We run a weeding service for sugar beet growers, and blanket spraying costs us too much herbicide. We want a solar-powered field robot that drives along the rows by itself, finds single weeds and doses only those.

1. Volume: 20 robots a year.
2. Rows are 500 mm apart, on some farms 520 mm. The wheels must run between them, over beet up to 200 mm high.
3. It treats a strip 1,800 mm wide and 3,600 weeds an hour, each hit within 25 mm. The liquid must leave no more than 150 mm above the soil, or wind carries it onto the crop.
4. It works at 0.4 m/s on loose soil and on slopes of 1 in 12.
5. It lives on sunlight: 380 W of panels on a 24 V system. It must carry on for an hour under cloud.
6. It carries at least 25 litres of spray liquid. One person refills it, lifting no more than 20 kg at a time.
7. For transport it is at most 2,200 mm wide and 1,300 mm high, and it weighs 130 kg dry. Our carrying frame has two pairs of hooks, 963 mm apart along the robot; the hooks of a pair are 43 mm apart.
8. It stays outdoors in rain and dust, with surfaces between −15 and 60 °C.
9. A person at the front or the rear can stop it. Within 1 s it stands still, with no power on its motors.
10. Works cost: EUR 20,000 each. Dedicated tooling: EUR 30,000 in all.
11. The maker is a small farm machinery fabricator with two fitters. Its press brake is 2 m wide, and large plastic parts are bought in.

The designer's answer:

**1. What the brief asks of the structure**

I expect about 149 kg dry, so 179 kg or 1,756 N with 30 litres aboard. Four cases size the robot:
- Climbing: 1 in 12 plus an assumed rolling resistance of 10% needs 0.183 × 1,756 = 322 N, or 36 N m at each of two 450 mm wheels.
- Stall: both drives at their 80 N m peak push with 2 × 80 / 0.225 = 711 N against one blocked rear wheel.
- Lifting: the whole weight hangs on four points.
- Handling: somebody leans on the mast's top with 100 N.

**2. Reaching single weeds below the leaves**

A fixed nozzle bar loses: at 150 mm above the soil it would plough through 200 mm beet. A carriage on a cross rail needs two more moving axes to dip and to follow the weed, with guides in the dust. A delta arm keeps its motors on the frame and hangs only about 1 kg on its links.

One delta arm for 1,800 mm must reach 900 mm sideways. With rods tilted 40° at most, they would be 900 / sin 40° = 1,400 mm long, under shoulders that stand only about 1,050 mm above the soil. So there are two arms, centred 495 mm either side of the middle. To reach the middle, a 790 mm rod tilts asin(495/790) = 38.8°. The arms are one assembly, the second turned half round, and stand 190 mm apart lengthwise.

**3. Wheels that fit the rows**

Four steered wheels would need two more drive gearmotors, 2.55 kg each, and four steering axes. I use two driven front wheels, steered by their speed difference, and two free casters. The legs bolt under the beams in four steps, 25 mm apart. The front track is 1,960 to 2,110 mm and the caster track 940 to 1,090 mm. For 500 mm rows the second step gives 2,010 and 990 mm, 5 mm off centre at each wheel; for 520 mm rows the third gives 2,060 and 1,040 mm, at most 10 mm off.

**4. A roof that is also the deck**

Two bought 190 W panels, 992 × 1,452 mm, fill the permitted width. They slope from a central spine to the side rails, and the deck stands 3° nose-up, so rain runs off. The frame is welded 6063-T6 tube: spine 177.8 × 63.5 × 2.4 mm, leg beams 101.6 × 50.8 × 3.175 mm. The same sections in steel would weigh 2.9 times as much.

Four eye bolts match the carrying frame. Under each pair a steel bar leads the load to the spine's side walls. With full tanks the front pair carries an estimated 78% of the weight, 685 N an eye. At four times that, its bar sees 2,740 N × 63.5 mm / 605 mm³ = 288 MPa at its holes, below the 355 MPa yield of S355.

**5. Legs and wheel drives**

- Wheel motor: 150 W at 3,000 rpm through 100:1 gives 40 N m rated, against 36 needed, and 30 rpm, or 0.7 m/s. Two 6007 bearings carry the axle, so the gearhead carries no wheel load.
- Rear leg: 44.45 × 4.76 mm tube, 6061-T6. In the stall case 711 N acts about 565 mm below the bracket, and the rear's 464 N, with empty tanks, acts on the 158 mm trail: (402 + 73) N m / 5,330 mm³ = 89 MPa.
- Caster bearings: the same case puts 2.4 kN on the lower and 1.7 kN on the upper.
- Brackets: 6.35 mm 5052-H32, which bends cold at a 10 mm radius. The rear side is a separate welded plate, because the channel is deeper than it is wide.

**6. Shoulders, links and rods**

Each shoulder has a 100 W servo with 30:1: 8 N m rated, 20 N m peak, 80 rpm. If one 450 mm link carries the whole platform, holding takes 1 × 9.81 × 0.45 = 4.4 N m. A 900 mm hop in 1 s needs 3.6 m/s², another 1.6 N m. The link adds about 1.5 N m, so the total is 7.5 N m.

The rods are carbon tube with PA6 cups on 10 mm ball studs. Springs hold them on and let them pop off in a collision. The cups run dry, so they are wear parts.

**7. Liquid in front, battery behind**

One 30 litre tank would be too heavy to lift. Two 15 litre tanks weigh about 17 kg each, full, and slide into the nose from the front, capped, until a latch catches. A 5 mm cord holds each tank as well: it runs from one of the nose's lower screws up behind the handle's bar, over it and down in front to the other screw. Battery and power box sit at the rear as a counterweight. I estimate the centre of mass, tanks full, 345 mm behind the front axle and 951 mm high. Stopping at 1 m/s² moves its load line forward by 97 mm and a 1 in 12 descent by 79 mm, so the casters stay down.

**8. Eyes, power and stopping**

A mast carries the camera and folds back between the front eye bolts. For transport the camera's hood comes off: one screw holds it, and the camera's lead has a plug in the mast's top, with slack in the hood to draw it out. Four ultrasonic sensors look ahead.

The 24 V, 30 Ah battery holds 720 Wh. One servo drive type, 10 A with 20 A peak, serves all eight motors: the wheels take 7 A and the shoulders 5 A. That serves the price and the spares shelf.

Either stop button drops pumps and valves at once. The drives ramp down in 0.4 s from working speed; after 0.8 s a safety relay removes torque, the brakes close and two contactors open.

The wheel motors' cables run through the beam and down inside the front legs. Hoses and valve leads follow one limb of each arm, with slack loops at shoulder, elbow and platform.

**9. Making 20 a year**

- Frame, front legs, links: sawn and drilled tube. Thin walls get rivet nuts.
- Brackets, belly pan, tank bays, caster forks: laser cut and bent, with no dedicated tools.
- Axles, kingpins, crank shafts: turned 42CrMo4, with the bearing seats in one chucking.
- Drive barrels: bearing seat and gearhead pilot are finished after welding to the leg, so heat can't distort them.
- Nose: vacuum-formed ASA, 3.3 mm. At 2,190 mm it is too wide for the press brake, and an injection mould that size doesn't fit the tooling budget. It needs draft and rounded dimples. ASA outgrows aluminium by 1,055 × 0.000072 × 40 = 3.0 mm at the end screws; their slots allow 5 mm.
- Tanks: rotomoulded HDPE, 4 mm, with neck and outlet welded in.
- Camera hood: one printed resin part, painted.
- Bought: panels, wheels, gearmotors, drives, battery, pumps, valves, sensors.

**10. Assembly and service**

1. Weld and coat the frame; slide in the nut plates; fit eye bolts and rivet nuts.
2. Build drives and kingpins into their legs, add the brackets, then the caster forks and all wheels; bolt the legs under the beams.
3. Build three shoulders onto each base plate; bolt the bases under the deck.
4. Hang the tank bays, then the filled belly pan; fit side pods and nose.
5. Slide in the tanks and hook up their cords; snap on rods and platforms; hook on the springs.
6. Fit power box, battery, mast, stay and panels.

The power box's fuses are reached from below. Every lead and hose to the belly pan unplugs.

**11. Check against the brief**

The model that follows doesn't have the changes called for below yet: larger front wheels with 160:1 gearheads, stronger rear brackets, a monitor of the shoulders' angles, a narrower nose, a lower mast toe, a charging cut-off for frost and a way to drain the spray circuit. They hold up its release, the brackets and the monitor above all.

1. Volume: not shown; two fitters have 52 / 20 = 2.6 weeks a robot, and their hours have to be added up. Only the nose, side pods and tanks need moulds, and the rest at most jigs.
2. Rows: met within 10 mm. Crop height: missed by 28 mm at the front wheels. With the wheels' 15 mm lugs sunk in, the drive barrels hang 225 − 15 − 38 = 172 mm above the soil, and they end within 20 mm of a row's middle, so they brush the tallest leaves. The front wheels must grow to 520 mm, on legs 35 mm shorter so that the deck keeps its height; with their 15 mm lugs sunk in, that leaves 260 − 15 − 38 = 207 mm. Whether those 7 mm cover the tyres' flattening and deeper sinking in loose soil has to be measured before the wheel's size is fixed. Climbing then takes 322 × 0.26 / 2 = 42 N m, so the gearheads must be 160:1, for 64 N m rated and 0.5 m/s, with the peak still held at 80 N m. But such wheels reach 35 mm further into the left arm's room, where its rods and platform can strike them, so the arm's way past them has to be worked out first. The nozzles clear the crop: even at the strip's edges they can travel about 300 mm above the soil.
3. Strip: met, 2,000 mm, with rods then at 39.7° of their 40°. Dosing height: met, about 115 mm or lower. Rate: planned at 1.8 s per weed and arm against 2 s; to be tested. Accuracy: to be tested.
4. Speed: met, 0.7 m/s, or 0.5 m/s with the larger wheels. Slope: not shown at 36 of 40 N m, since the 10% resistance is assumed; the larger wheels and 160:1 gearheads, at 42 of 64 N m, allow 2 × 64 / 0.26 / 1,756 − 1 / 12 = 20%. The soil's resistance is to be tested.
5. Panels: met, 380 W on a 24 V system, of which the charger's 15 A passes about 360 W. Cloud: to be tested; the battery lasts 1.9 h at a 380 W load, but only 30 / 51 = 0.6 h if every load draws its rated current. The mean draw in the field must stay within the charger's 15 A, or the battery runs down even in full sun; if it doesn't, the loads must draw less, since a larger battery only runs down later.
6. Liquid: met, 30 litres, about 17 kg a tank.
7. Width: met by the tyres at three track steps, but not shown for the nose. Nose, side pods and frame are made 2,190 mm wide, and when the sun heats the nose to 60 °C it grows by 2,190 × 0.000095 × 40 = 8 mm, to 2,198 mm; made 2,200 mm wide, it would miss by those 8 mm. The 2 mm left don't cover the tolerance of so wide a formed part, so the nose must be made narrower by the rest. At the widest step the tyres span 2,213 mm, so the legs move in for transport. Height: not shown; with the camera hood off the mast's toe is highest, at about 1,297 mm, and must come lower, since tyres and welded legs can vary by more than 3 mm; left on, the folded hood would stand at about 1,344 mm. Mass: missed, about 149 kg estimated. I see no cheap way to save 19 kg, so a question to the buyer: can you carry 149 kg, plus what larger wheels and stronger brackets add? Hooks: met, 963 mm and 43 mm apart.
8. Heat and frost: met for the nose's fit. Open for the battery, which mustn't charge below 0 °C, and for liquid freezing in pumps and valves: a charging cut-off and a way to drain the circuit have to be worked out, and the electronics' ratings checked. Sealing: to be tested.
9. Stop: met by design, with a button on the nose and one at the deck's rear, 0.8 s; to be tested.
10. Cost: not costed, neither the robot nor the moulds against their EUR 30,000; both need quotes before release. Identical arms, one drive type, bought wheels and formed plastic serve it.
11. Shop: met; the widest folded part is 1,380 mm.

Weak spots, of which I don't accept the first and the last:
- The rear brackets' welds have the least margin: an estimated 67 MPa in the stall case, about their yield. A leg that gives way can bring the robot down on somebody, so they need longer welds, or thicker plate with a wider bend, worked out for 1.5 times that load.
- The tank latch has only 1.5 mm of play, so the moulding must hold its size there. If the latch doesn't catch, 17 kg could slide out onto somebody's feet, so the cord round the bar of each tank's handle holds it as well. When the robot stops on a 1 in 12 descent, that takes 17 × (9.81 / 12 + 1) = 31 N.
- The controller, not a mechanical stop, keeps the rods within 40° and clear of the legs. If it errs, a rod can hit a leg and come off, so a separate monitor of the shoulders' angles, which cuts their torque, must be added.

design.py (build123d, millimetres) builds the pieces and their assembly, and ends with product, the parts list, where each made piece names the folder of its shop programs. Its other words: bodies: what moves as one, the first standing still; joins: how the copies of a body hold; joints: a tree, each at 0 in the pose drawn; stops: copies that meet at the end of a range; loops: pins that close a linkage; couples: gears, screws, belts and cables; rolls: how it runs on the floor; springs: their two ends; cables: drawn only; order: each copy with the way it comes from, and how far; show: about six seconds of the product at work; along: threaded on before the wire is fixed; bends: pressed aside as the other moves; yearly: how many are made in a year; spec: the ratings, loads, sizes and flows of such a product; drives: what moves each axis; tools: tool points with their payload. Part 1 of 6:

FILE: design.py
"""Solar weeding robot: a four-wheeled table with two panels, a camera mast and two delta arms that spot-spray weeds.

The body's sizes stand in the deck's frame: x across, y to the rear from the corners of the nose, z up from the top of the side rails.
The robot drives toward -y, so its right side is -x."""

import math
from collections import namedtuple
from functools import cache

from build123d import *


X, Y, Z = Vector(1, 0, 0), Vector(0, 1, 0), Vector(0, 0, 1)
SIDES = {"right": -1, "left": 1}
BREAK = 0.5  # lead-in chamfer on turned and bored edges

# Stance
WIDTH = 2190  # in the sun the nose grows by 8 more
DECK_FRONT, DECK_REAR = 20, 1515
DECK_PITCH = 3  # nose up, so that rain runs off to the rear
FRONT_LEG_X, FRONT_LEG_Y, AXLE_Z = 869, 270, -987
REAR_LEG_X, REAR_LEG_Y = 470, 1489

# Deck frame, welded from aluminium tube: (width, height, wall)
RAIL = (25.4, 38.1, 2.4)  # front beam
SIDE_RAIL = (38.1, *RAIL[1:])  # it reaches under the whole rim of its panel
REAR_RAIL = (50.8, 38.1, 2.4)
SPINE = (177.8, 63.5, 2.4)
BEAM = (101.6, 50.8, 3.175)  # the two beams that carry the legs
ARM_RAIL = (25.4, 50.8, 3.175)
RAIL_X = (WIDTH - SIDE_RAIL[0]) / 2
FRONT_BEAM_LENGTH = WIDTH - 2 * SIDE_RAIL[0]
RAIL_BOTTOM = -RAIL[1]
BEAM_BOTTOM = RAIL_BOTTOM - BEAM[1]
SPINE_TOP = RAIL_BOTTOM + SPINE[1]
SPINE_FRONT = DECK_FRONT + RAIL[0]
FRONT_BEAM_Y = DECK_FRONT + RAIL[0] / 2
BEAM_AHEAD = 25  # a beam's middle lies this far ahead of its legs
MAIN_BEAM_Y, REAR_BEAM_Y = FRONT_LEG_Y - BEAM_AHEAD, REAR_LEG_Y - BEAM_AHEAD
MAIN_BEAM_REAR = MAIN_BEAM_Y + BEAM[0] / 2
MAIN_BEAM_LENGTH, REAR_BEAM_LENGTH = 2126, 1320  # the main beam's along its middle: its ends are cut at 45 degrees
ARM_RAIL_LENGTH = REAR_BEAM_Y - MAIN_BEAM_Y - BEAM[0]
REAR_RAIL_LENGTH = RAIL_X - (SIDE_RAIL[0] + SPINE[0]) / 2
TRACK_STEPS = (0, 25, 50, 75)  # the legs move outward by these to suit the rows
CABLE_HOLE, BEAM_CABLE_X, BEAM_CABLE_Z = 20, 320, -60  # in the rear wall of the main beam
LEG_CABLE_XS, LEG_CABLE_Y = (12.5, 62.5), -13  # from the leg at its narrowest track: each hole serves two steps
SPINE_CABLE_YS, SPINE_HOLE = (110, 1060), 25
SPINE_CAP_T, SPINE_CAP_HOLE_AT = 3.04, (-34, 13)  # closes the spine over the front beam
SPINE_DRAIN, SPINE_DRAIN_AT = 8, (76, REAR_BEAM_Y - BEAM[0] / 2 - 10)  # at the low end of its floor
PLATE, THICK_PLATE, HEAVY_PLATE = 4.76, 6.35, 9.53
LEDGE_REAR = DECK_FRONT - 0.25
LEDGE_OUTLINE = [(0, -22), (600, -22), (1040, 1), (1070, 4), (1070, LEDGE_REAR), (0, LEDGE_REAR)]
NOSE_SCREWS = [(177, -12), (466, -12), (767, -3), (1055, 9)]
SILL_SLOT, CHIN_SLOT = (18, 12), (10, 5)  # length, width: the mast's foot pins the middle of the nose, which grows and shrinks from there in sun and frost
BUSH_D, BUSH_COLLAR, BUSH_PLAY, BUSH_TOP = 8, 18, 0.5, 2.4  # each screw clamps a bush on the ledge, and the nose slides under its collar
BEARER_END = 975
EYE_PITCH, EYE_D, EYE_HOLE, EYE_COLLAR = 43, 45, 25, 25  # DIN 580 M10, in pairs for the carrier frame; the folded mast lies between the front two
EYE_YS = (350, 1313)
EYE_SHANK = 100  # it passes through the spine: each eye is set fore and aft, and then locked from below
EYE_BAR = (170, 25.4, 15.875)  # steel, under the spine at each pair: it takes four times the load to the side walls
EYE_SLEEVE, EYE_SLEEVE_LENGTH = (15.875, 2.4), SPINE[1] - SPINE[2]  # from the bar up to the spine's top, so that the nut doesn't crush it

# Solar panels
PANEL = (992, 1452, 25)
PANEL_OUTER_X = 1072
PANEL_TILT = math.degrees(math.atan2(SPINE_TOP, PANEL_OUTER_X - SPINE[0] / 2))  # from the side rail up to the spine
PANEL_RIM, PANEL_LAMINATE = 10, 3
PANEL_Y, JUNCTION_Y = DECK_FRONT + 3 + PANEL[1] / 2, -632  # the junction box lies ahead of the panel's middle
PANEL_SLOT_X, PANEL_SLOT = 300, (20, 5.6, 8)  # mounting slots under the frame
FRONT_BEARER_Y, REAR_BEARER_Y = (PANEL_Y + k * (PANEL[1] - PANEL_RIM) / 2 for k in (-1, 1))
CLIP_T, CLIP_WIDTH, CLIP_FOOT, CLIP_LIP, CLIP_SCREW = 3.04, 40, 21, 12, 12  # foot and screw: from the panel's edge; a clip holds 850 N
CLIP_PAD = (6, 28, 3)  # foam under the lip, squeezed by a third
CLIP_RISE = PANEL[2] + 2.2

# Nose: flat facets as (a point, the outward normal), for x > 0
NOSE_WALL, NOSE_EDGE = 3.3, 12
NOSE_FRONT, NOSE_BOTTOM = -174, -255
CREASE_HIGH, CREASE_LOW = -99, -166
SLOPE_HIGH, SLOPE_LOW = 35, 30
SWEEP_X, SWEEP, CORNER_SWEEP = 600, 3, 28.5
NOSE_DRAFT = 3
CORNER = (WIDTH / 2, -3, 0)
CHEEK_Z = -57  # below this the ends slope inward
NOTCH_HALF, NOTCH_Y, NOTCH_RADIUS = 153, -124, 80  # the hollow in the middle of the front face
DIMPLE_RIM = 10  # radius, wide enough for the hot sheet to draw over
DIMPLE_DEPTHS = {14: 3, 20: 5, 22: 5, 30: 9, 38: 13, 42: 14, 46: 16}  # by diameter
SEAM = 0.4  # between a trimmed edge and its neighbour
CORNER_DIMPLES = [(884, -104, 46), (942, -80, 38), (992, -59, 30), (1034, -41, 22), (1065, -27, 14),
                  (923, -158, 46), (975, -121, 38), (1019, -89, 30), (1052, -64, 22), (1075, -46, 14)]  # x, z, diameter
NOTCH_DIMPLES = [(0, -102, 42), (0, -160, 42), (54, -108, 30), (54, -155, 30), (101, -114, 20), (101, -150, 20)]
SONAR_XS, SONAR_Z, SONAR_HOLE = (178, 637), -128, 19
LAMP_X, LAMP_Y, LAMP = 182, -159, (54, 16, 3)
KEYPAD_X, KEYPAD_Y, KEYPAD = 0, -86, (150, 48, 1.5)
STOP_X, STOP_HOLE = -48, 22.5
KEYS = [(2, -11), (2, 11), (28, 0), (54, -11), (54, 11)]
LEAD_HOLE, KEYPAD_HOLE = 6, 7
CHIN_SCREW_X, CHIN_SCREW_Y = 160, -90  # from a tank's middle

# Side pods
POD_WALL, POD_EDGE, POD_INNER_X, POD_REAR, POD_RAKE = 3.05, 40, 1015, 462, 25
POD_SCREWS = [(1028, MAIN_BEAM_Y - 30), (1028, MAIN_BEAM_Y + 30)]
POD_RELIEF, POD_RELIEF_TURN = (POD_INNER_X, 400, 0), 30  # its inner rear corner is trimmed away, clear of an elbow that overruns

# Tanks, 15 litres each
TANK_X, TANK_WIDTH, TANK_REAR, TANK_TOP, TANK_BOTTOM = 393, 353, 250, -50, -194
TANK_STEP_Y, TANK_STEP_Z = 188, -93  # its tail reaches under the main beam
TANK_WALL, TANK_EDGE, TANK_GAP, TANK_HEADROOM = 4, 8, 3, 7
# A tank docks against two rubber buffers, and a spring latch rises into a pocket in its bottom. From its rear to the pocket are only 50 mm of moulding
TANK_BUFFER, TANK_BUFFER_X, TANK_BUFFER_Z = (25, 15, 6, 12), 60, -178  # diameter, height, thread, stud
POCKET_HALF, POCKET_FRONT, POCKET_REAR, POCKET_DEPTH, POCKET_EDGE = 19, 158, 200, 20, 7
LATCH_BOLT, LATCH_RISE, LATCH_BEVEL, LATCH_PLAY = 20, 14, 40, 1.5  # the beam over the tank's tail lets it hop 4 mm
LATCH_AT = (32, POCKET_REAR - LATCH_PLAY - LATCH_BOLT / 2)
LATCH_BODY, LATCH_FLANGE, LATCH_STUD_X = (26, 26, 44), (58, 26, 3), 22
LATCH_KNOB, LATCH_DROP, LATCH_WINDOW = 22, 76, (170, 120)  # its knob hangs through a window in the belly pan
SCOOP_HALF, SCOOP_FLOOR, SCOOP_BACK = 76, -95, -102
RIB_X, RIB_FRONT, RIB_RADIUS, RIB_DEPTH = 70, -50, 20, 3  # grooves that keep top and bottom flat
GRIP_HALF, GRIP_TOP, GRIP_BACK, HANDLE_RIM = 88, -131, -102, 6
HAND_HALF, HAND_FRONT, HAND_BACK = 60, -145, -110  # the opening behind the handle's bar
CAP_Y, PORT_DEPTH, PORT_D, TURRET_HALF = -62, 8, 42, 30  # the neck stands on a turret, its lip 40 above the level of 15 litres
TURRET_SLOT_HALF, TURRET_SLOT_TOP = 33, -4  # in the nose, open to the tank's window
CAP_LOBES, CAP_SCALLOP, CAP_SCALLOP_AT = 6, 14, 51
OUTLET_Z, OUTLET_D, OUTLET_THREAD, DOCK_HOLE, DOCK_LENGTH = -173, 22, 24, 16.5, 24  # the plug seals over 12 mm, and can go 6 further than the buffers let it
VENT_THREAD = 19  # in the end of the cap
CRADLE_T, CRADLE_FRONT, CRADLE_SIDE_FRONT, CRADLE_LIP, CRADLE_TAB = 1.9, -104, -78, 30, 22
CRADLE_HALF = TANK_WIDTH / 2 + TANK_GAP
CRADLE_TAB_X = CRADLE_HALF + 15
CRADLE_REAR = TANK_REAR + TANK_BUFFER[1]
CRADLE_SCREW_X, CRADLE_SCREW_Y = 120, CRADLE_REAR + 15
HANGER_X, HANGER_Y, HANGER_LENGTH = 120, 60, 54

# Belly pan and what it carries
PAN_T, PAN_HALF, PAN_LIP, PAN_TAB = 1.9, 690, 22, 40
FLOOR = TANK_BOTTOM - CRADLE_T - HANGER_LENGTH
PAN_SCREW_XS, PAN_SCREW_Z = (-660, -500, -250, 250, 500, 660), BEAM_BOTTOM + 18
BOX, BOX_AT, BOX_WALL, BOX_LID, BOX_BOSS = (230, 190, 100), (92, 198), 4, 12, 12
BOX_FEET = [(x, y) for x in (-88, 88) for y in (-78, 78)]
LID_SCREWS = [(x, y) for x in (-108, 108) for y in (-88, 88)]
SOCKET_XS, SOCKET_Z, SOCKET_LENGTH = [25 * (k - 3.5) for k in range(8)], 70, 18
FRONT_SOCKETS, KEYPAD_SOCKET, COAX_COLUMN = (0, 1, 2, 5, 6, 7), 3, 4  # what stands in each column of the front wall
REAR_SOCKETS, BOX_VENT = (3, 4), 5  # and of the rear wall
COAX_ZS, COAX_HOLE = (58, 72, 86), 6.5  # three SMA bulkheads: GNSS, WiFi and mobile data
SUPPLY_X, SUPPLY_D, SUPPLY_LENGTH = 68, 26, 22  # the M23 power socket in the rear wall
SOCKET_WINDOW = 18  # half the height of their opening in the pan
CHASSIS, CHASSIS_T = (196, 170), 1.9
BOARD, BOARD_AT, BOARD_T, BOARD_LIFT = (150, 90), (0, 26), 1.6, 8
BOARD_HOLES = [(x, y) for x in (-70, 0, 70) for y in (-40, 40)]
PLUG_PITCH, PLUG_Y, PLUG_HEIGHT = 17, 30, 9  # the two rows of plugs on the controller board
SUPPLY_PLUG_X, RELAY_PLUG_Y, LINK_PLUG_X, KEYPAD_PLUG_X = -68, -16, 66, 46
COMPUTER, COMPUTER_AT = (84, 52, 34), (36, -52)
CHARGER, CHARGER_AT = (130, 70, 42), (-135, 150)
DRIVE, WHEEL_DRIVE_Z = (80, 44, 24), -200  # outside the rear wall
PUMP, PUMP_AT = (52, 120, 56), (630, 135)
FILTER, FILTER_BOWL, FILTER_Y, FILTER_Z, FILTER_HOSE_Y = (44, 26, 44), (38, 60), 62, -130, 116  # outside the side walls; the bowl unscrews downward by hand
DAMPER, DAMPER_AT = (50, 72), (620, 235)
GAUGE_Z, GAUGE_LENGTH = 30, 40  # the pressure sensor in its side
COMPASS_AT, COMPASS_DROP = (-39, 101), 108
GROMMET_HOLE, UNION_THREAD, HOSE_OUT_XS, HOSE_OUT_Z = 16, 14, (625, 660), -130

# Battery shelf and power box, at the rear, where they outweigh the tanks
SHELF_T, SHELF_FRONT, SHELF_TOP = 3.04, 992, -18
BATTERY, BATTERY_AT = (260, 230, 95), (232, 1115)
BATTERY_PLUG, BATTERY_PLUG_Z = (40, 22, 24), 60
POWER_BOX, POWER_BOX_AT = (200, 230, 98), (200, 1365)  # it hangs lid down, so that the fuses are changed from below
POWER_LUGS, POWER_LUG_T = [(x, y) for x in (-88, 88) for y in (-125, 125)], 4
POWER_FEET = [(x, y) for x in (-78, 78) for y in (-93, 93)]
POWER_LID_SCREWS = [(x, y) for x in (-93, 93) for y in (-108, 108)]
POWER_CHASSIS = (172, 200)
GLAND_XS, GLAND_ZS, GLAND_LENGTH = [32 * (k - 2) for k in range(5)], (34, 68), 28
GLAND_USES = ("plus", "minus", "charger", "controller", "stop", "battery bus", "left arm", "left wheel", "right wheel", "right arm")
POWER_VENT_AT = (-POWER_BOX[0] / 2, -88, GLAND_ZS[1])
FUSE, FUSE_AT = (150, 44, 60), (0, -42)
CONTACTOR, CONTACTORS_AT = (40, 40, 46), [(-62, 16), (-16, 16)]
SAFETY_RELAY, SAFETY_RELAY_AT = (75, 100, 23), (47, 36)
RESISTOR, RESISTOR_AT = (50, 20, 16), (-20, 54)
TIMER, TIMER_AT = (36, 26, 20), (-66, 52)
CAN_HUB, CAN_HUB_AT = (60, 24, 24), (-40, 80)
MAIN_SWITCH, MAIN_SWITCH_Z, CHARGE_SWITCH_X = (50, 30, 40), 72, 58  # both in the box's rear wall: they are worked from behind the robot, out of the arms' reach

# Legs and their green brackets
FRONT_LEG = (50.8, 50.8, 3.175)
REAR_LEG = (44.45, 4.76)  # diameter, wall: 90 MPa at the bracket's foot when both drives pull on one caster
BRACKET_T, BRACKET_BEND, TOP_T = 6.35, 10, 7.94
BRACKET_TOP = BEAM_BOTTOM - TOP_T
# height: from the top plate down to the brace; window: where the web's and the flanges' windows begin above it; bolts: how far the leg's bolts lie under the top plate
Bracket = namedtuple("Bracket", "half height ahead rake front_foot rear_foot web_bar window corner top_front bolts")
FRONT_BRACKET = Bracket(FRONT_LEG[0] / 2, 338, 68, 0, 83, 58, 48, (65, 70), FRONT_LEG[2], -140, (60, 300))
REAR_BRACKET = Bracket(REAR_LEG[0] / 2, 310, 40, DECK_PITCH, 55, 51, 34, (105, 70), REAR_LEG[0] / 2, -110, (45, 125))  # its leg is drilled high up, where it bends least
BRACKET_LEAN, BRACKET_SPREAD, BRACKET_REACH, BRACKET_BAR = 10, 22, 173, 36
BEND_BAR, BRACKET_HEAD = 26, 50  # from the windows to the bend, and up to the top weld
SLEEVE, SLEEVE_HOLE, FRONT_SLEEVE_LENGTH, REAR_SLEEVE_LENGTH = (15.875, 3.4), 16, FRONT_LEG[0] - FRONT_LEG[2], REAR_LEG[0] - 2
WASHER_M8, WASHER_M10, WIDE_WASHER_M8, WIDE_WASHER_M12 = (8.4, 16, 1.6), (10.5, 20, 2), (8.4, 24, 2), (13, 37, 3)  # ISO 7089, ISO 7093
LEG_SOCKET, LEG_PLAY, BRACE_RIM = 5, 0.4, 2  # a leg stands in its top plate, and in the brace that is the bracket's foot
TOP_INNER, TOP_OUTER, TOP_REAR = -160, 60, 40
LEG_SCREWS = [(x, y - BEAM_AHEAD) for x in (-115, 45) for y in (-30, 30)]
NUT_PLATE, NUT_PLATE_BARS = (186, 86), (28, 12)

# Turned pieces along z. outside and inside: where they start, then (diameter, up to z); grooves: (diameter, from, to)
Turned = namedtuple("Turned", "outside inside grooves", defaults=((), ()))

# The tanks' turned pieces
BOSS_FLANGE, SEAL_T, SEAL_SQUEEZED = 2, 4, 3.2
SEAL_Z = BOSS_FLANGE - PORT_DEPTH
FILLER_CAP = Turned((-20, (36, SEAL_Z + SEAL_SQUEEZED), (44, 3.5), (84, 20), (72, 36)), (), [(33, SEAL_Z + 0.05, SEAL_Z + SEAL_SQUEEZED)])
FILLER_NECK = Turned((-14, (PORT_D, 0), (48, BOSS_FLANGE)), (-14, (36, BOSS_FLANGE)))
OUTLET_BOSS = Turned((-34, (OUTLET_D, 0), (26, BOSS_FLANGE)))
CAP_CROWN, CAP_PITCH = 4, 2

# Wheel drive, along the axle from the middle of the leg outward
BARREL_D, BARREL_BORE, BARREL_INNER, BARREL_OUTER = 76.2, 69.85, -122, 116
BARREL_CABLE_Z, BARREL_CABLE_HOLE, BARREL_DRAIN_Z = -9.5, 25, -60
SEAT_PRESS = 0.01  # k5: the inner rings are pressed on
WHEEL_GEAR_FACE, WHEEL_WEB, WHEEL_PILOT, WHEEL_SHAFT, WHEEL_BEARING_ZS = 50, 56, 40, 20, (64, 91)
WHEEL_BEARING = (35, 62, 14)  # 6007
AXLE_SHOULDER = WHEEL_BEARING_ZS[1] + WHEEL_BEARING[2]
BARREL_SPACER_TUBE, BARREL_SPACER_D, BARREL_SPACER_LENGTH = (63.5, 3.175), 61.7, WHEEL_BEARING_ZS[1] - WHEEL_BEARING_ZS[0] - WHEEL_BEARING[2]
BARREL = Turned((BARREL_INNER, (BARREL_D, BARREL_OUTER)), (BARREL_INNER, (BARREL_BORE, WHEEL_GEAR_FACE), (WHEEL_PILOT, WHEEL_WEB), (WHEEL_BEARING[1], BARREL_OUTER)),
                [(65, WHEEL_BEARING_ZS[0] - 2.15, WHEEL_BEARING_ZS[0]), (65, AXLE_SHOULDER, AXLE_SHOULDER + 2.15)])
BARREL_CAP = Turned((BARREL_INNER - 3, (BARREL_D, BARREL_INNER), (BARREL_BORE - 0.1, BARREL_INNER + 12)), (BARREL_INNER, (54, BARREL_INNER + 12)))
CAP_SCREW_Z = BARREL_INNER + 6
LEG_FOOT = 31  # the leg ends this far above the axle, coped to the barrel
HUB_Z, HUB_SEAT, HUB_FACE, HUB_END, HUB_BORE = 109, 117, 126, 147, 30
WHEEL_AXLE = Turned((59, (WHEEL_BEARING[0] + SEAT_PRESS, AXLE_SHOULDER), (42, HUB_SEAT), (HUB_BORE - 0.02, HUB_END - 0.5)), (59, (WHEEL_SHAFT, 106)),
                    [(33, WHEEL_BEARING_ZS[0] - 1.6, WHEEL_BEARING_ZS[0]), (26, 100, 104)])  # the socket's keyway runs out in its groove
WHEEL_HUB = Turned((HUB_Z, (122, HUB_FACE), (50, HUB_END)), (HUB_Z, (79, HUB_SEAT), (HUB_BORE, HUB_END)))  # it reaches over the barrel's end, and keeps mud off the seal
WHEEL_SEAL_Z, WHEEL_KEY_Z = 108, (HUB_SEAT + HUB_END - 0.5) / 2
WHEEL_GEAR_CIRCLE, WHEEL_BOLT_CIRCLE, WHEEL_RATIO = 52, 100, 100
TYRE_Z, TYRE_D, TYRE_WIDTH, LUGS, LUG_HEIGHT, LUG_WIDTH = 111, 450, 105, 18, 15, 15
RIM_D, RIM_BEAD, RIM_WELL, RIM_WIDTH, RIM_DISC = 266, 240, 210, 76, 3

# Casters, from the top of the fork along the plumb kingpin
CROWN_HEIGHT, TRAIL, CASTER_D, CASTER_WIDTH, CASTER_RIM_D, CASTER_SPOKES, CASTER_BLOCKS = 368, 158, 340, 84, 196, 16, 48
FORK_T, FORK_BEND, FORK_GAP, FORK_FRONT, FORK_REAR, FORK_SKIRT, FORK_TIP = 6.35, 9.5, 100, -26, 30, 29, 15
KING_BEARING, KING_BEARING_Z, HEAD_BEARING, HEAD_BEARING_Z = (20, 37, 9), 14, (17, 30, 7), 150
KING_SHOULDER, HEAD_CLIP_Z = KING_BEARING_Z + KING_BEARING[2], HEAD_BEARING_Z + HEAD_BEARING[2]
HEAD_TOP, HEAD_END = 185, 210  # the weld to the leg keeps clear of the upper bearing's seat
THICK_WASHER = (17, 45, 6)  # DIN 6340, hardened
HEAD_TUBE = Turned((7, (REAR_LEG[0], HEAD_TOP), (34.8, HEAD_END)), (7, (KING_BEARING[1], KING_SHOULDER), (32, 144), (HEAD_BEARING[1], HEAD_END)), [(39, KING_BEARING_Z - 1.6, KING_BEARING_Z)])
KING_THREAD, KING_TIP, KING_FLATS = 16, -34, 10  # a spanner holds the flats on its tip; with 55 kN from the nut its shoulder stays shut up to 240 N m
KINGPIN = Turned((KING_TIP - 8, (12.5, KING_TIP), (KING_THREAD, -5), (16.9, THICK_WASHER[2]), (25, KING_BEARING_Z), (KING_BEARING[0] + SEAT_PRESS, KING_SHOULDER + 4), (19.5, HEAD_BEARING_Z),
                  (HEAD_BEARING[0] + SEAT_PRESS, HEAD_CLIP_Z + 4)), (), [(16.2, HEAD_CLIP_Z, HEAD_CLIP_Z + 1.1), (13, -9.5, -5), (19, KING_SHOULDER, KING_SHOULDER + 1.3)])

# Delta arms: the right one is the left one turned half round
ARM_X, ARM_YS = 495, {"right": 940, "left": 750}
LIMB_ANGLES = (90, 210, 330)
SHOULDER_RADIUS, UPPER_LINK, FOREARM, WRIST_RADIUS, ROD_GAP = 150, 450, 790, 52, 100
SHOULDER_UP, SHOULDER_DOWN = -2.4, 95  # below the deck's plane; at the top a buffer keeps the elbow off the roof
PLATFORM_AT = {"right": (-416, 621, -952), "left": (531, 319, -947)}
BLOCK, BLOCK_NEAR, BLOCK_FAR = 63.5, 18, 78  # bearing block: its side, and its faces along the shoulder's axis
SHOULDER_Z = BEAM_BOTTOM - THICK_PLATE - BLOCK / 2
ARM_BEARING, ARM_BEARING_Z = (17, 35, 10), 30  # 6003
BLOCK_BORE = Turned((), (BLOCK_NEAR, (28, ARM_BEARING_Z), (35, 55), (40, BLOCK_FAR)), [(37, 50, 51.6)])
BLOCK_SCREWS = [(u, t) for u in (-22, 22) for t in (28, 68)]
BLOCK_DOWELS = [(-24, 48), (24, 48)]
CLOCKING_HOLE = 5.2  # in the base: the inner dowel locates its block, and the outer one only clocks it
ARM_GEAR_CIRCLE, ARM_RATIO = 52, 30
CRANK_WIDTH, CRANK_HEIGHT, CRANK_TAIL, CRANK_BORE, CRANK_TONGUE, CRANK_REACH = 24, 28, 24, 15, 18.8, 70
CRANK_NECK, CRANK_CORNER = 22, 6  # the rounded tail sweeps past the home sensor
CRANK_SLIT, PINCH_X = 1.6, -13  # an M6 screw across the slit clamps 30 N m
CRANK_SHAFT = Turned((-CRANK_WIDTH / 2, (CRANK_BORE - 0.02, CRANK_WIDTH / 2), (ARM_BEARING[0] + SEAT_PRESS, 50), (22, 74)), (53.5, (14, 74)), [(16.2, 28.9, ARM_BEARING_Z)])  # the block's circlip passes over its head
LINK = (22.225, 22.225, 1.6)
LINK_START, LINK_END, LINK_BOLT = 26, UPPER_LINK + 13, 50
STUD_HEIGHT, STUD_THREAD, STUD_HOLE, BALL_D = 11, 12.5, 15, 10  # DIN 71803 C10 ball stud, and the depth of the thread for it
BAR_HALF, BAR_D = ROD_GAP / 2 - STUD_HEIGHT, 12.7
ELBOW_BAR = Turned((-BAR_HALF, (12.64, LINK[0] / 2), (15, LINK[0] / 2 + 3), (12.64, BAR_HALF)))
CUP_END, CUP_LIP, CUP_FLAT, SEAT_D = 43, 1.2, 20, 10.06
SPRING_AT, HOOK_X, HOOK_PIN, HOOK_PRESS = 33, -5.2, (2, 12), 0.05  # the spring's hook swings on a cross pin in the cup's collar
HOOK_SLOT = (17, 3, -1.7)  # length, width and floor: the hook is free up to 45 degrees either way
CUP = Turned((-8, (16, SPRING_AT + 4), (10, CUP_END), (7.9, CUP_END + 20)), (), [(10, 9, SPRING_AT - 4)])
ROD = (10, 1)  # carbon tube: diameter, wall
SPRING_D, SPRING_WIRE, SPRING_LENGTH, SPRING_FREE = 10.5, 1.2, ROD_GAP + 2 * HOOK_X + HOOK_PIN[0], 64  # pulls with 20 N
PLATFORM_T, PLATFORM_BAR, PLATFORM_WAIST = 12.7, 14, 44
VALVE_BLOCK, VALVE_Y, VALVE_D, VALVE_DEPTH = (40, 76, 50), 20, 20, 32
VALVE_BLOCK_SCREWS = [(-12, 0), (12, 0)]
NOZZLE_DROP, VALVE_HEIGHT, INSERT_D, INSERT_LENGTH = 26, 56, 14, VALVE_BLOCK[2] - VALVE_DEPTH
BASE_CORNERS = [(252, -22, 12), (252, 20, 12), (190, 90, 12), (180, -72, 12)]  # radial, along the shoulder's axis, radius
BASE_HOLE, ARM_RAIL_X = 50, 110
HOSE_LIMB, HOSE_ASIDE = 1, -45  # the hoses come down through the base over the axis of this shoulder
BASE_SCREWS = [(ARM_RAIL_X, -130), (ARM_RAIL_X, -15), (ARM_RAIL_X, 95), (-ARM_RAIL_X, 95), (-ARM_RAIL_X, -15)]
ARM_DRIVE_RADIUS, SENSOR_DROP, SENSOR_TOP = 62, 5, 30  # the home sensor stands over the shoulder's axis, where nothing can run into it
BUFFER, BUFFER_RADIUS = (30, 15, 8, 10), 235  # met 1 degree past the range, it stops an overrun of 4.5 J within 4 more
DISTRIBUTOR, DISTRIBUTOR_AT = (110, 56, 44), (0, -105)  # on top of each base

# Mast, along itself from the hinge
HINGE_Y, HINGE_Z, MAST_LEAN, MAST_FOLD = 0, 40, 5, 94
MAST = (25.4, 25.4, 3.175)
MAST_TOP, HOOD_Z = 932, 882
PIVOT_LENGTH = 276
STRUT_T, STRUT_X, STRUT_WIDTH, STRUT_TOP, STRUT_GUSSET = 15.88, 83, 18, 200, 125
FOOT_T, FOOT_BEND, FOOT_FRONT, FOOT_TOP = 4.76, 7, -26, 49
TOE_REACH, TOE_Z, TOE_SCREW_Y, TOE_SCREW_LENGTH = 33, 14, -25, 25  # a set screw in the mast's toe lands on the foot's front wall when the stay's knob is over its thread
FOOT_HALF = PIVOT_LENGTH / 2 + 1.3
FOOT_SCREWS = [(x, -3) for x in (-124, -60, 60, 124)]
STAY_X, STAY_Y, STAY_Z, STAY_PIN, STAY_SWING = 28, 270, 45, 290, 137
STAY_BAR, STAY_TUBE = (16, 7.94), (25.4, 12.7, 1.6)
STAY_STEP, STAY_LAP, STAY_SCREWS = 142, 60, (154, 188)  # along the stay: where the tube begins, how far the bar goes into it, and their screws
BOSS_D, BOSS_LENGTH, KNOB_THREAD = 15.875, STAY_X - STAY_TUBE[2] - MAST[0] / 2, 30
REST_Y, REST_T, REST_WIDTH, REST_BARB, REST_PAD = 383, 0.8, 16, 2, 8  # a spring clip with a rubber stop holds the folded mast
MAST_CABLE_Z, MAST_HOLE = 45, 12
EGG = [(39, 0), (45, 20), (48, 55), (45, 95), (35.5, 130), (21, 152), (0, 162)]  # the hood's body: radius, height
EGG_MOUTH, EGG_TILT, HOOD_WALL = (0, -75, 39), 19, 3
HOOD_NECK = [(0, 0, 23, 23), (14, 0, 21, 21), (42, -5, 22, 26), (82, -13, 27, 32), (122, -21, 27, 31), (148, -26, 16, 16)]  # z, y, half width, half depth
HOOD_SCREW_Z, WINDOW_D, CAMERA_Z, CAMERA_EARS, CAMERA_LENGTH = 14, 74, 42, 25, 30
HOOD_COLLAR = (27, 11, 26)  # a bead round the neck: its radius, its crest and its top
DOME_Y, DOME_D, DOME_HEIGHT, DOME_SCREWS, DOME_HOLE = 1410, 70, 58, 41, 16
REAR_STOP_Y = 1485

# Keys to DIN 6885: width, height, length, depth in the shaft, depth in the hub
CRANK_KEY, WHEEL_KEY = (5, 5, 20, 3, 2.3), (8, 7, 28, 4, 3.3)

# Gearmotors: diameters of gearhead and motor, where gearhead, motor, brake and encoder end, pilot, screw circle, screws, thread, the shaft's diameter and length, its key, square motor
Gearmotor = namedtuple("Gearmotor", "gear_d d gear motor brake end pilot circle screws thread shaft_d shaft key square")
ARM_GEARMOTOR = Gearmotor(60, 60, 60, 112, 132, 148, 40, ARM_GEAR_CIRCLE, 4, 5, CRANK_SHAFT.inside[1][0], 24, (5, 5, 18, 3, 2.3), True)
WHEEL_GEARMOTOR = Gearmotor(63, 50, 72, 136, 155, 171, WHEEL_PILOT, WHEEL_GEAR_CIRCLE, 8, 5, WHEEL_SHAFT, 50, (6, 6, 36, 3.5, 2.8), False)
MOTOR_LEAD_RADIUS, MOTOR_LEAD_Z = 29.5, 144  # the wheel motor's two cables leave along its side

# Standard fasteners by thread
COARSE = {3: 0.5, 4: 0.7, 5: 0.8, 6: 1, 8: 1.25, 10: 1.5, 12: 1.75, 16: 2}
CLEAR = {3: 3.4, 4: 4.5, 5: 5.5, 6: 6.6, 8: 9, 10: 11, 12: 12.5}
CAP_HEADS = {3: (5.5, 2.5), 4: (7, 3), 5: (8.5, 4), 6: (10, 5), 8: (13, 6)}  # ISO 4762: head, key
BUTTON_HEADS = {4: (7.6, 2.2, 2.5), 5: (9.5, 2.75, 3), 6: (10.5, 3.3, 4)}  # ISO 7380: head, height, key
THIN_NUTS = {8: 4, 12: 6}  # ISO 4035: height
HEXAGONS = {4: (7, 2.8, 3.2), 5: (8, 3.5, 4.7), 6: (10, 4, 5.2), 8: (13, 5.3, 6.8), 10: (16, 6.4, 8.4), 12: (18, 7.5, 10.8), 16: (24, 10, 14.8)}  # across flats, bolt's head, nut
SUNK_HEAD = 2.24  # ISO 10642, of the thread
RIVET_NUTS = {4: (6, 11), 5: (7, 13), 6: (9, 15)}  # countersunk blind rivet nuts: hole, length


def sin(degrees):
    return math.sin(math.radians(degrees))


def cos(degrees):
    return math.cos(math.radians(degrees))


def tan(degrees):
    return math.tan(math.radians(degrees))


def seat(at, up=Z, x=None):
    """The place of something that stands on a point and points up."""
    return Location(Plane(Vector(at), x_dir=x, z_dir=up))


def point(place, *at):
    return (place * Pos(*at)).position


def heading(place, way=Z):
    return point(place, way) - place.position


def circle(diameter, count, z=0, start=0):
    return [(diameter / 2 * cos(start + 360 * k / count), diameter / 2 * sin(start + 360 * k / count), z) for k in range(count)]


def both(spots):
    """Spots and their mirror images across the robot."""
    return [(side * x, *rest) for side in SIDES.values() for x, *rest in spots]


def at_z(spots, z):
    return [(x, y, z) for x, y in spots]


def on_slope(x, y, lift=0):
    """A place on the nose's upper slope."""
    return Pos(x, y, CREASE_HIGH + (y - NOSE_FRONT) * tan(SLOPE_HIGH)) * Rot(SLOPE_HIGH, 0, 0) * Pos(0, 0, lift)


def on_chin(x, y):
    """A place on the nose's lower slope."""
    return seat((x, y, CREASE_LOW - (y - NOSE_FRONT) * tan(SLOPE_LOW)), (0, -sin(SLOPE_LOW), -cos(SLOPE_LOW)))


def on_face(x, z):
    """A place on the nose's upright front face."""
    swept = math.copysign(SWEEP, x) * (abs(x) > SWEEP_X)
    return seat((x, NOSE_FRONT + (abs(x) - SWEEP_X) * abs(tan(swept)), z), (sin(swept), -cos(swept), 0))


def foot_spots(size):
    """Where screws enter the underside of a bought unit."""
    if len(size) == 2:
        return [(-size[0] / 4, 0), (size[0] / 4, 0)]
    x, y = size[0] / 2 - 10, size[1] / 2 - 10
    return [(u, v) for u in (-x, x) for v in (-y, y)] if min(size[:2]) > 100 else [(-x, 0), (x, 0)] if x > y else [(0, -y), (0, y)]


def moved(spots, by):
    return [(x + by[0], y + by[1]) for x, y in spots]


def unit_screws(units):
    return [spot for size, places in units.values() for at in places for spot in moved(foot_spots(size), at)]


# The frames that everything is placed in
DECK = Pos(0, 0, TYRE_D / 2) * Rot(-DECK_PITCH, 0, 0) * Pos(0, -FRONT_LEG_Y, -AXLE_Z)
SILL = Pos(0, DECK_FRONT, 0) * Rot(NOSE_DRAFT, 0, 0) * Pos(0, -DECK_FRONT, 0)  # the flat top of the nose, which falls to the front by its draft
AXLES = [DECK * seat((side * FRONT_LEG_X, FRONT_LEG_Y, AXLE_Z), side * X, Z) for side in SIDES.values()]
REAR_LEG_TOP = point(DECK, REAR_LEG_X, REAR_LEG_Y, BRACKET_TOP)
CROWNS = [Pos(side * REAR_LEG_X, REAR_LEG_TOP.Y, CROWN_HEIGHT) for side in SIDES.values()]
CASTER_AXLES = [crown * seat((0, TRAIL, CASTER_D / 2 - CROWN_HEIGHT), X, Y) for crown in CROWNS]
FRONT_LEG_LENGTH = BRACKET_TOP + LEG_SOCKET - AXLE_Z
REAR_LEG_LENGTH = round(REAR_LEG_TOP.Z + LEG_SOCKET - CROWN_HEIGHT - HEAD_TOP)
HINGE = Pos(0, HINGE_Y, HINGE_Z) * Rot(MAST_LEAN, 0, 0)
FOOT = SILL * Pos(0, 0, NOSE_WALL)
FOOT_HINGE = FOOT.inverse() * HINGE
EGG_PLACE = Pos(*EGG_MOUTH) * Rot(-EGG_TILT, 0, 0)
STAY_FOOT, STAY_HEAD = Vector(STAY_X, STAY_Y, STAY_Z), point(HINGE, STAY_X, 0, STAY_PIN)
STAY_LENGTH = (STAY_HEAD - STAY_FOOT).length
STAY_END = round(STAY_LENGTH + STAY_TUBE[0] / 2)
STAY_PARK = point((HINGE * Rot(-MAST_FOLD, 0, 0)).inverse(), STAY_FOOT).Z + STAY_LENGTH  # here the knob pins the folded stay to the folded mast
POWER_PLACE = Pos(*POWER_BOX_AT, BEAM_BOTTOM) * Rot(0, 180, 0)
WHEEL_DRIVES = [seat((side * BEAM_CABLE_X, MAIN_BEAM_REAR + PAN_T, WHEEL_DRIVE_Z), Y, X) for side in SIDES.values()]
FILTERS = [seat((side * PAN_HALF, FILTER_Y, FILTER_Z), side * X, side * Y) for side in SIDES.values()]
ARM_PLACES = {name: Pos(side * ARM_X, ARM_YS[name], SHOULDER_Z) * Rot(0, 0, 90 - 90 * side) for name, side in SIDES.items()}
ARM_RAIL_XS = [side * ARM_X + x for side in SIDES.values() for x in (-ARM_RAIL_X, ARM_RAIL_X)]
BASE_SCREW_YS = sorted({round(point(arm, x, y, 0).Y) for arm in ARM_PLACES.values() for x, y in BASE_SCREWS})
PORT = on_slope(0, CAP_Y, -PORT_DEPTH)

Limb = namedtuple("Limb", "shoulder angle link wrist")


def limb(name, angle, platform):
    """A limb of an arm whose platform lies at that point of the deck's frame. The shoulder's x points outward, its y down, its z at the motor."""
    turned = ARM_PLACES[name] * Rot(0, 0, angle)
    shoulder = turned * seat((SHOULDER_RADIUS, 0, 0), Y, X)
    wrist = Vector(platform) + heading(turned, X) * WRIST_RADIUS
    reach = point(shoulder.inverse(), wrist)
    bend = math.acos((reach.length**2 + UPPER_LINK**2 - FOREARM**2) / (2 * UPPER_LINK * math.hypot(reach.X, reach.Y)))
    down = math.degrees(math.atan2(reach.Y, reach.X) - bend)
    return Limb(DECK * shoulder, down, DECK * shoulder * Rot(0, 0, down), DECK * seat(wrist, heading(shoulder), Z))


LIMBS = [limb(name, angle, PLATFORM_AT[name]) for name in SIDES for angle in LIMB_ANGLES]
PLATFORMS = [DECK * Pos(*PLATFORM_AT[name]) * Rot(0, 0, 90 - 90 * side) for name, side in SIDES.items()]
RODS = [(point(l.link, UPPER_LINK, 0, k * ROD_GAP / 2), point(l.wrist, 0, 0, k * ROD_GAP / 2), heading(l.shoulder) * k) for l in LIMBS for k in (-1, 1)]  # elbow, wrist, outward


def along_rod(start, end, outward):
    z = (end - start).normalized()
    return seat(start, z, outward - z * outward.dot(z))


def on_base(spots):
    """Spots given radially and along a shoulder's axis, for all three limbs of an arm."""
    return [(u * cos(a) - t * sin(a), u * sin(a) + t * cos(a), *rest) for a in LIMB_ANGLES for u, t, *rest in spots]


# Drilled holes. kind: plain, tap, ream, sink (for a screw) or nut (sunk for a rivet nut); a hole that isn't blind breaks through at its depth.
Drilling = namedtuple("Drilling", "at along d depth kind blind pitch")


def drilled(spots, along, d, depth, kind="plain", blind=False, pitch=None):
    return [Drilling(Vector(spot), Vector(along), d, depth, kind, blind, pitch or COARSE.get(d)) for spot in spots]


def radial(diameter, count, z, d, depth, kind="plain", start=0):
    return [Drilling(Vector(x, y, z), -Vector(x, y).normalized(), d, depth, kind, False, COARSE.get(d)) for x, y, _ in circle(diameter, count, start=start)]


def for_nuts(spots, along, thread, wall):
    return drilled(spots, along, RIVET_NUTS[thread][0], wall, "nut")


def countersink(hole):
    return hole.d + 2 if hole.kind == "nut" else SUNK_HEAD * next(d for d, clear in CLEAR.items() if clear == hole.d)


def leg_bolt_spots(b, top):
    return [(0, -b.half, top - drop) for drop in b.bolts]


def leg_screw_spots(x, y, steps):
    return both([(x + step + u, y + v) for step in steps for u, v in LEG_SCREWS])


CRADLE_SCREWS = both([(TANK_X + k * CRADLE_SCREW_X, CRADLE_SCREW_Y) for k in (-1, 1)])
CRADLE_TAB_SCREWS = both([(TANK_X + k * CRADLE_TAB_X, FRONT_BEAM_Y) for k in (-1, 1)])
HANGERS = both([(TANK_X + k * HANGER_X, HANGER_Y) for k in (-1, 1)])
LATCH_STUDS = moved(both([(LATCH_STUD_X, 0)]), LATCH_AT)
INNER_CLIP_X = round(PANEL_OUTER_X - PANEL[0] * cos(PANEL_TILT) - 0.3)
OUTER_CLIP_X = PANEL_OUTER_X + 1
EYES, INNER_CLIP_SCREWS = both([(EYE_PITCH / 2, 0)]), both([(INNER_CLIP_X - CLIP_SCREW, 0)])
FRONT_LEG_BOLTS, REAR_LEG_BOLTS = leg_bolt_spots(FRONT_BRACKET, FRONT_LEG_LENGTH - LEG_SOCKET), leg_bolt_spots(REAR_BRACKET, REAR_LEG_TOP.Z - CROWN_HEIGHT - HEAD_TOP)
PAN_UNITS = {"Charger": (CHARGER, [CHARGER_AT]), "Pump": (PUMP, both([PUMP_AT])), "Damper": (DAMPER, both([DAMPER_AT]))}
POWER_UNITS = {"Fuse holder": (FUSE, [FUSE_AT]), "Contactor": (CONTACTOR, CONTACTORS_AT), "Safety relay": (SAFETY_RELAY, [SAFETY_RELAY_AT]),
               "Precharge resistor": (RESISTOR, [RESISTOR_AT]), "Precharge timer": (TIMER, [TIMER_AT]), "CAN hub": (CAN_HUB, [CAN_HUB_AT])}
PAN_UNIT_SCREWS, POWER_UNIT_SCREWS = unit_screws(PAN_UNITS) + moved(BOX_FEET, BOX_AT), unit_screws(POWER_UNITS)
COMPUTER_SCREWS, BATTERY_SCREWS = moved(foot_spots(COMPUTER), COMPUTER_AT), moved(foot_spots(BATTERY), BATTERY_AT)
POWER_BOX_SCREWS = moved(POWER_LUGS, POWER_BOX_AT)
GLANDS = dict(zip(GLAND_USES, [(x, -POWER_BOX[1] / 2, z) for z in GLAND_ZS for x in GLAND_XS]))
UNIONS = both([(x, HOSE_OUT_Z) for x in HOSE_OUT_XS])
HOSE_HOLE_AT = on_base([(SHOULDER_RADIUS, HOSE_ASIDE)])[HOSE_LIMB]
DRIVE_SCREWS = [(ARM_DRIVE_RADIUS, t) for t, _ in foot_spots(DRIVE)]
DISTRIBUTOR_SCREWS = moved(foot_spots(DISTRIBUTOR), DISTRIBUTOR_AT)
SONARS = [on_face(side * x, SONAR_Z) for side in SIDES.values() for x in SONAR_XS]
CHIN_SCREWS = [on_chin(side * TANK_X + k * CHIN_SCREW_X, CHIN_SCREW_Y) for side in SIDES.values() for k in (-1, 1)]
NOSE_SLOTS = {"sill": (SILL_SLOT, [FOOT * Pos(x, y) for x, y in both(NOSE_SCREWS)]), "chin": (CHIN_SLOT, CHIN_SCREWS)}
LAMPS = [on_slope(side * LAMP_X, LAMP_Y) for side in SIDES.values()]
KEY_LEAD_X = KEYPAD_X + KEYS[2][0]
WRIST_ENDS = [(Vector(x, y, 0), Vector(sin(a) * k, -cos(a) * k, 0)) for a in LIMB_ANGLES for k in (-1, 1) for x, y in [(WRIST_RADIUS * cos(a) - k * BAR_HALF * sin(a), WRIST_RADIUS * sin(a) + k * BAR_HALF * cos(a))]]
VALVES = [(0, -VALVE_Y), (0, VALVE_Y)]


def on_spine(spots, z):
    return [(x, y - SPINE_FRONT, z) for y in EYE_YS for x, _ in spots]


def through_nose(places, d):
    return [hole for place in places for hole in drilled([place.position], -heading(place), d, NOSE_WALL)]


HOLES = {
    # The right rail is the left one turned over; the holes that end up underneath drain it
    "side_rail": [hole for z, way in ((0, -Z), (RAIL_BOTTOM, Z)) for hole in for_nuts([(OUTER_CLIP_X + CLIP_SCREW - RAIL_X, y - DECK_FRONT, z) for y in EYE_YS], way, 5, RAIL[2])],
    "front_beam": for_nuts([(x, 0, RAIL_BOTTOM) for x, _ in CRADLE_TAB_SCREWS], Z, 5, RAIL[2]),
    "rear_rail": drilled([(0, REAR_RAIL[0] / 4, RAIL_BOTTOM)], Z, 5, REAR_RAIL[2]),  # vents the closed tube for welding

    "spine": drilled(on_spine(EYES, 0), -Z, CLEAR[10], SPINE[2]) + drilled(on_spine(EYES, -SPINE[1]), Z, SLEEVE_HOLE, SPINE[2]) + for_nuts(on_spine(INNER_CLIP_SCREWS, 0), -Z, 5, SPINE[2])
    + for_nuts(both([(DOME_SCREWS, DOME_Y - SPINE_FRONT, 0)]) + [(0, REST_Y - SPINE_FRONT, 0)], -Z, 4, SPINE[2])
    + drilled([(0, DOME_Y - SPINE_FRONT, 0)], -Z, DOME_HOLE, SPINE[2]) + drilled([(0, REAR_STOP_Y - SPINE_FRONT, 0)], -Z, STOP_HOLE, SPINE[2])
    + drilled([(0, y - SPINE_FRONT, -SPINE[1]) for y in SPINE_CABLE_YS], Z, SPINE_HOLE, SPINE[2])
    + drilled(both([(SPINE_DRAIN_AT[0], SPINE_DRAIN_AT[1] - SPINE_FRONT, -SPINE[1])]), Z, SPINE_DRAIN, SPINE[2]),
    "eye_bar": drilled(at_z(EYES, 0), -Z, CLEAR[10], EYE_BAR[2]),
    "main_beam": drilled(at_z(leg_screw_spots(FRONT_LEG_X, BEAM_AHEAD, TRACK_STEPS), -BEAM[1]), Z, CLEAR[8], BEAM[2])
    + drilled(both([(FRONT_LEG_X + x, BEAM_AHEAD + LEG_CABLE_Y, -BEAM[1]) for x in LEG_CABLE_XS]), Z, CABLE_HOLE, BEAM[2])
    + drilled(both([(BEAM_CABLE_X, BEAM[0] / 2, BEAM_CABLE_Z - RAIL_BOTTOM)]), -Y, CABLE_HOLE, BEAM[2])
    + for_nuts([(x, y - MAIN_BEAM_Y, -BEAM[1]) for x, y in both(POD_SCREWS) + CRADLE_SCREWS], Z, 5, BEAM[2])
    + for_nuts([(x, BEAM[0] / 2, PAN_SCREW_Z - RAIL_BOTTOM) for x in PAN_SCREW_XS], -Y, 6, BEAM[2]),
    "rear_beam": drilled(at_z(leg_screw_spots(REAR_LEG_X, BEAM_AHEAD, TRACK_STEPS), -BEAM[1]), Z, CLEAR[8], BEAM[2])
    + for_nuts([(x, y - REAR_BEAM_Y, -BEAM[1]) for x, y in POWER_BOX_SCREWS[1::2]], Z, 5, BEAM[2]),
    "battery_shelf": for_nuts(at_z(POWER_BOX_SCREWS[::2], BEAM_BOTTOM), Z, 5, SHELF_T),
    "arm_rail": for_nuts([(0, y - MAIN_BEAM_REAR, -ARM_RAIL[1]) for y in BASE_SCREW_YS], Z, 6, ARM_RAIL[2]),
    "nose_ledge": drilled(at_z(NOSE_SCREWS, THICK_PLATE / 2), -Z, 5, THICK_PLATE, "tap") + drilled([(x, y, THICK_PLATE / 2) for x, y in FOOT_SCREWS if x > 0], -Z, 6, THICK_PLATE, "tap"),
    "panel_clip": drilled([(CLIP_SCREW, 0, CLIP_T)], -Z, 7, CLIP_T),
    "stay_lug": drilled([(0, STAY_Z - SPINE_TOP, HEAVY_PLATE)], -Z, 6, HEAVY_PLATE, "tap"),
    "nut_plate": drilled(at_z(LEG_SCREWS, HEAVY_PLATE), -Z, 8, HEAVY_PLATE, "tap"),
    "nose": through_nose([FOOT * Pos(x, y) for x, y in FOOT_SCREWS], CLEAR[6])
    + through_nose([on_slope(STOP_X, KEYPAD_Y)], STOP_HOLE)
    + through_nose([on_slope(KEY_LEAD_X, KEYPAD_Y)], KEYPAD_HOLE) + through_nose(LAMPS, LEAD_HOLE) + through_nose(SONARS, SONAR_HOLE),
    "pod": drilled(at_z(POD_SCREWS, BEAM_BOTTOM - POD_WALL), Z, CLEAR[5], POD_WALL),
    "tank": drilled([PORT.position], -heading(PORT), PORT_D, TANK_WALL) + drilled([(0, TANK_REAR, OUTLET_Z)], -Y, OUTLET_D, TANK_WALL),
    "outlet_boss": drilled([(0, 0, BOSS_FLANGE)], -Z, 12, OUTLET_THREAD, "tap", True, 1.5) + radial(OUTLET_D, 1, -OUTLET_THREAD, 3.5, 7),  # the side hole draws from the tank's floor
    "filler_cap": drilled([(0, 0, FILLER_CAP.outside[0])], Z, 8, VENT_THREAD, "tap", True, 1) + radial(FILLER_CAP.outside[2][0], 1, FILLER_CAP.outside[0] + VENT_THREAD + 1, 3, 20),
    "cradle": drilled(at_z(both([(HANGER_X, HANGER_Y)]) + LATCH_STUDS, TANK_BOTTOM), -Z, 5, CRADLE_T),
    # A front leg's bolt holds the front wall by a wide washer, and the rear wall by a sleeve. A rear leg's sleeves are bonded into both walls, and clamped to the cheek.
    "front_leg": drilled(FRONT_LEG_BOLTS, Y, CLEAR[8], FRONT_LEG[0]) + drilled(FRONT_LEG_BOLTS, Y, SLEEVE_HOLE, FRONT_LEG[2] + 2),
    "rear_leg": drilled(REAR_LEG_BOLTS, Y, SLEEVE_HOLE, REAR_LEG[0], "ream"),
    "barrel": drilled(circle(WHEEL_GEAR_CIRCLE, WHEEL_GEARMOTOR.screws, WHEEL_WEB), -Z, CLEAR[5], WHEEL_WEB - WHEEL_GEAR_FACE)
    + radial(BARREL_D, 3, CAP_SCREW_Z, CLEAR[4], 5, start=60) + radial(BARREL_D, 1, BARREL_CABLE_Z, BARREL_CABLE_HOLE, 7) + radial(BARREL_D, 1, BARREL_DRAIN_Z, 4, 5, start=180),
    "barrel_cap": radial(BARREL_CAP.outside[2][0], 3, CAP_SCREW_Z, 4, 8, "tap", start=60),
    "wheel_axle": drilled([(0, 0, WHEEL_AXLE.outside[-1][1])], -Z, 12, 19.5, "tap", True),
    "wheel_hub": drilled(circle(WHEEL_BOLT_CIRCLE, 4, HUB_FACE, 45), -Z, 10, HUB_FACE - HUB_Z, "tap"),
    "arm_base": drilled(at_z(on_base([(SHOULDER_RADIUS + u, t) for u, t in BLOCK_SCREWS]), THICK_PLATE), -Z, CLEAR[6], THICK_PLATE, "sink")
    + drilled(at_z(on_base([(SHOULDER_RADIUS + u, t) for u, t in BLOCK_DOWELS[:1]]), THICK_PLATE), -Z, 5, THICK_PLATE, "ream")
    + drilled(at_z(on_base([(SHOULDER_RADIUS + u, t) for u, t in BLOCK_DOWELS[1:]]), THICK_PLATE), -Z, CLOCKING_HOLE, THICK_PLATE)
    + drilled(at_z(on_base([(SHOULDER_RADIUS, 0)]), THICK_PLATE), -Z, 8, THICK_PLATE, "tap", pitch=1)
    + drilled(at_z(on_base([(BUFFER_RADIUS, 0)]), THICK_PLATE), -Z, BUFFER[2], THICK_PLATE, "tap") + drilled(at_z(on_base(DRIVE_SCREWS) + DISTRIBUTOR_SCREWS, THICK_PLATE), -Z, CLEAR[5], THICK_PLATE),
    "bearing_block": drilled(circle(ARM_GEAR_CIRCLE, 4, BLOCK_FAR), -Z, CLEAR[5], BLOCK_FAR - BLOCK_NEAR)
    + drilled([(u, -BLOCK / 2, t) for u, t in BLOCK_SCREWS], Y, 6, 12, "tap", True) + drilled([(u, -BLOCK / 2, t) for u, t in BLOCK_DOWELS], Y, 5, 8, "ream", True),
    "crank": drilled([(LINK_BOLT, 0, CRANK_WIDTH / 2)], -Z, CLEAR[4], CRANK_WIDTH) + drilled([(PINCH_X, CRANK_HEIGHT / 2, 0)], -Y, CLEAR[6], (CRANK_HEIGHT - CRANK_SLIT) / 2)
    + drilled([(PINCH_X, -CRANK_HEIGHT / 2, 0)], Y, 6, (CRANK_HEIGHT - CRANK_SLIT) / 2, "tap"),
    "upper_link": drilled([(LINK_BOLT, 0, LINK[0] / 2)], -Z, CLEAR[4], LINK[0]) + drilled([(UPPER_LINK, 0, LINK[0] / 2)], -Z, BAR_D, LINK[0], "ream"),
    "elbow_bar": drilled([(0, 0, BAR_HALF)], -Z, 6, STUD_HOLE, "tap", True) + drilled([(0, 0, -BAR_HALF)], Z, 6, STUD_HOLE, "tap", True),
    "ball_cup": drilled([(HOOK_X, CUP.outside[1][0] / 2, SPRING_AT)], -Y, HOOK_PIN[0] - HOOK_PRESS, CUP.outside[1][0]),
    "platform": [hole for at, way in WRIST_ENDS for hole in drilled([at], way, 6, STUD_HOLE, "tap", True)] + drilled(at_z(VALVE_BLOCK_SCREWS, PLATFORM_T / 2), -Z, CLEAR[4], PLATFORM_T),
    "valve_block": drilled(at_z(VALVES, VALVE_BLOCK[2]), -Z, VALVE_D + 0.5, VALVE_DEPTH) + drilled(at_z(VALVES, 0), Z, INSERT_D, INSERT_LENGTH, "tap", pitch=1.5)
    + drilled(at_z(VALVE_BLOCK_SCREWS, 0), Z, 4, 14, "tap", True),
    "mast": drilled([(MAST[0] / 2, 0, STAY_PIN)], -X, CLEAR[6], MAST[2]) + drilled([(MAST[0] / 2, 0, STAY_PARK)], -X, 6, MAST[2], "tap") + drilled([(-MAST[0] / 2, 0, MAST_CABLE_Z)], X, MAST_HOLE, MAST[2])
    + for_nuts([(0, MAST[0] / 2, HOOD_Z + HOOD_SCREW_Z)], -Y, 5, MAST[2]),
    "mast_toe": drilled([(0, TOE_SCREW_Y, STRUT_T)], -Z, 8, STRUT_T, "tap"),
    "mast_pivot": drilled([(PIVOT_LENGTH / 2, 0, 0)], -X, 6, 14, "tap", True) + drilled([(-PIVOT_LENGTH / 2, 0, 0)], X, 6, 14, "tap", True),
    "mast_foot": [hole for k in (-1, 1) for hole in drilled([point(FOOT_HINGE, k * (FOOT_HALF + FOOT_T), 0, 0)], -k * X, 10, FOOT_T, "ream")],
    "stay": drilled([(0, 0, STAY_BAR[1])], -Z, 8.03, STAY_BAR[1], "ream") + drilled([(x, 0, STAY_BAR[1]) for x in STAY_SCREWS], -Z, 4, STAY_BAR[1], "tap"),
    "stay_tube": drilled([(x, 0, -STAY_TUBE[1] / 2) for x in STAY_SCREWS], Z, CLEAR[4], STAY_TUBE[2]) + drilled([(STAY_LENGTH, 0, -STAY_TUBE[1] / 2)], Z, 6.2, STAY_TUBE[1]),
    "mast_boss": drilled([(0, 0, BOSS_LENGTH)], -Z, 6, BOSS_LENGTH, "tap"),
    "chassis": drilled(at_z(moved(BOARD_HOLES, BOARD_AT), CHASSIS_T), -Z, 4.2, CHASSIS_T),
}

# Circlips to DIN 471 and 472: groove, thickness, lugs, width, plier holes, gap
SHAFT_CLIPS = {17: (16.2, 1, 3.8, 2.3, 1.7, 3.3), 20: (19, 1.2, 4, 2.6, 2, 3.8), 35: (33, 1.5, 5.6, 3.9, 2.5, 5.5)}
BORE_CLIPS = {35: (37, 1.5, 5.4, 3.4, 2.5, 6.8), 37: (39, 1.5, 5.4, 3.6, 2.5, 7), 62: (65, 2, 7.3, 5.5, 2.5, 10)}


# Features that several pieces share
UPWARD, DOWNWARD = (Align.CENTER, Align.CENTER, Align.MIN), (Align.CENTER, Align.CENTER, Align.MAX)
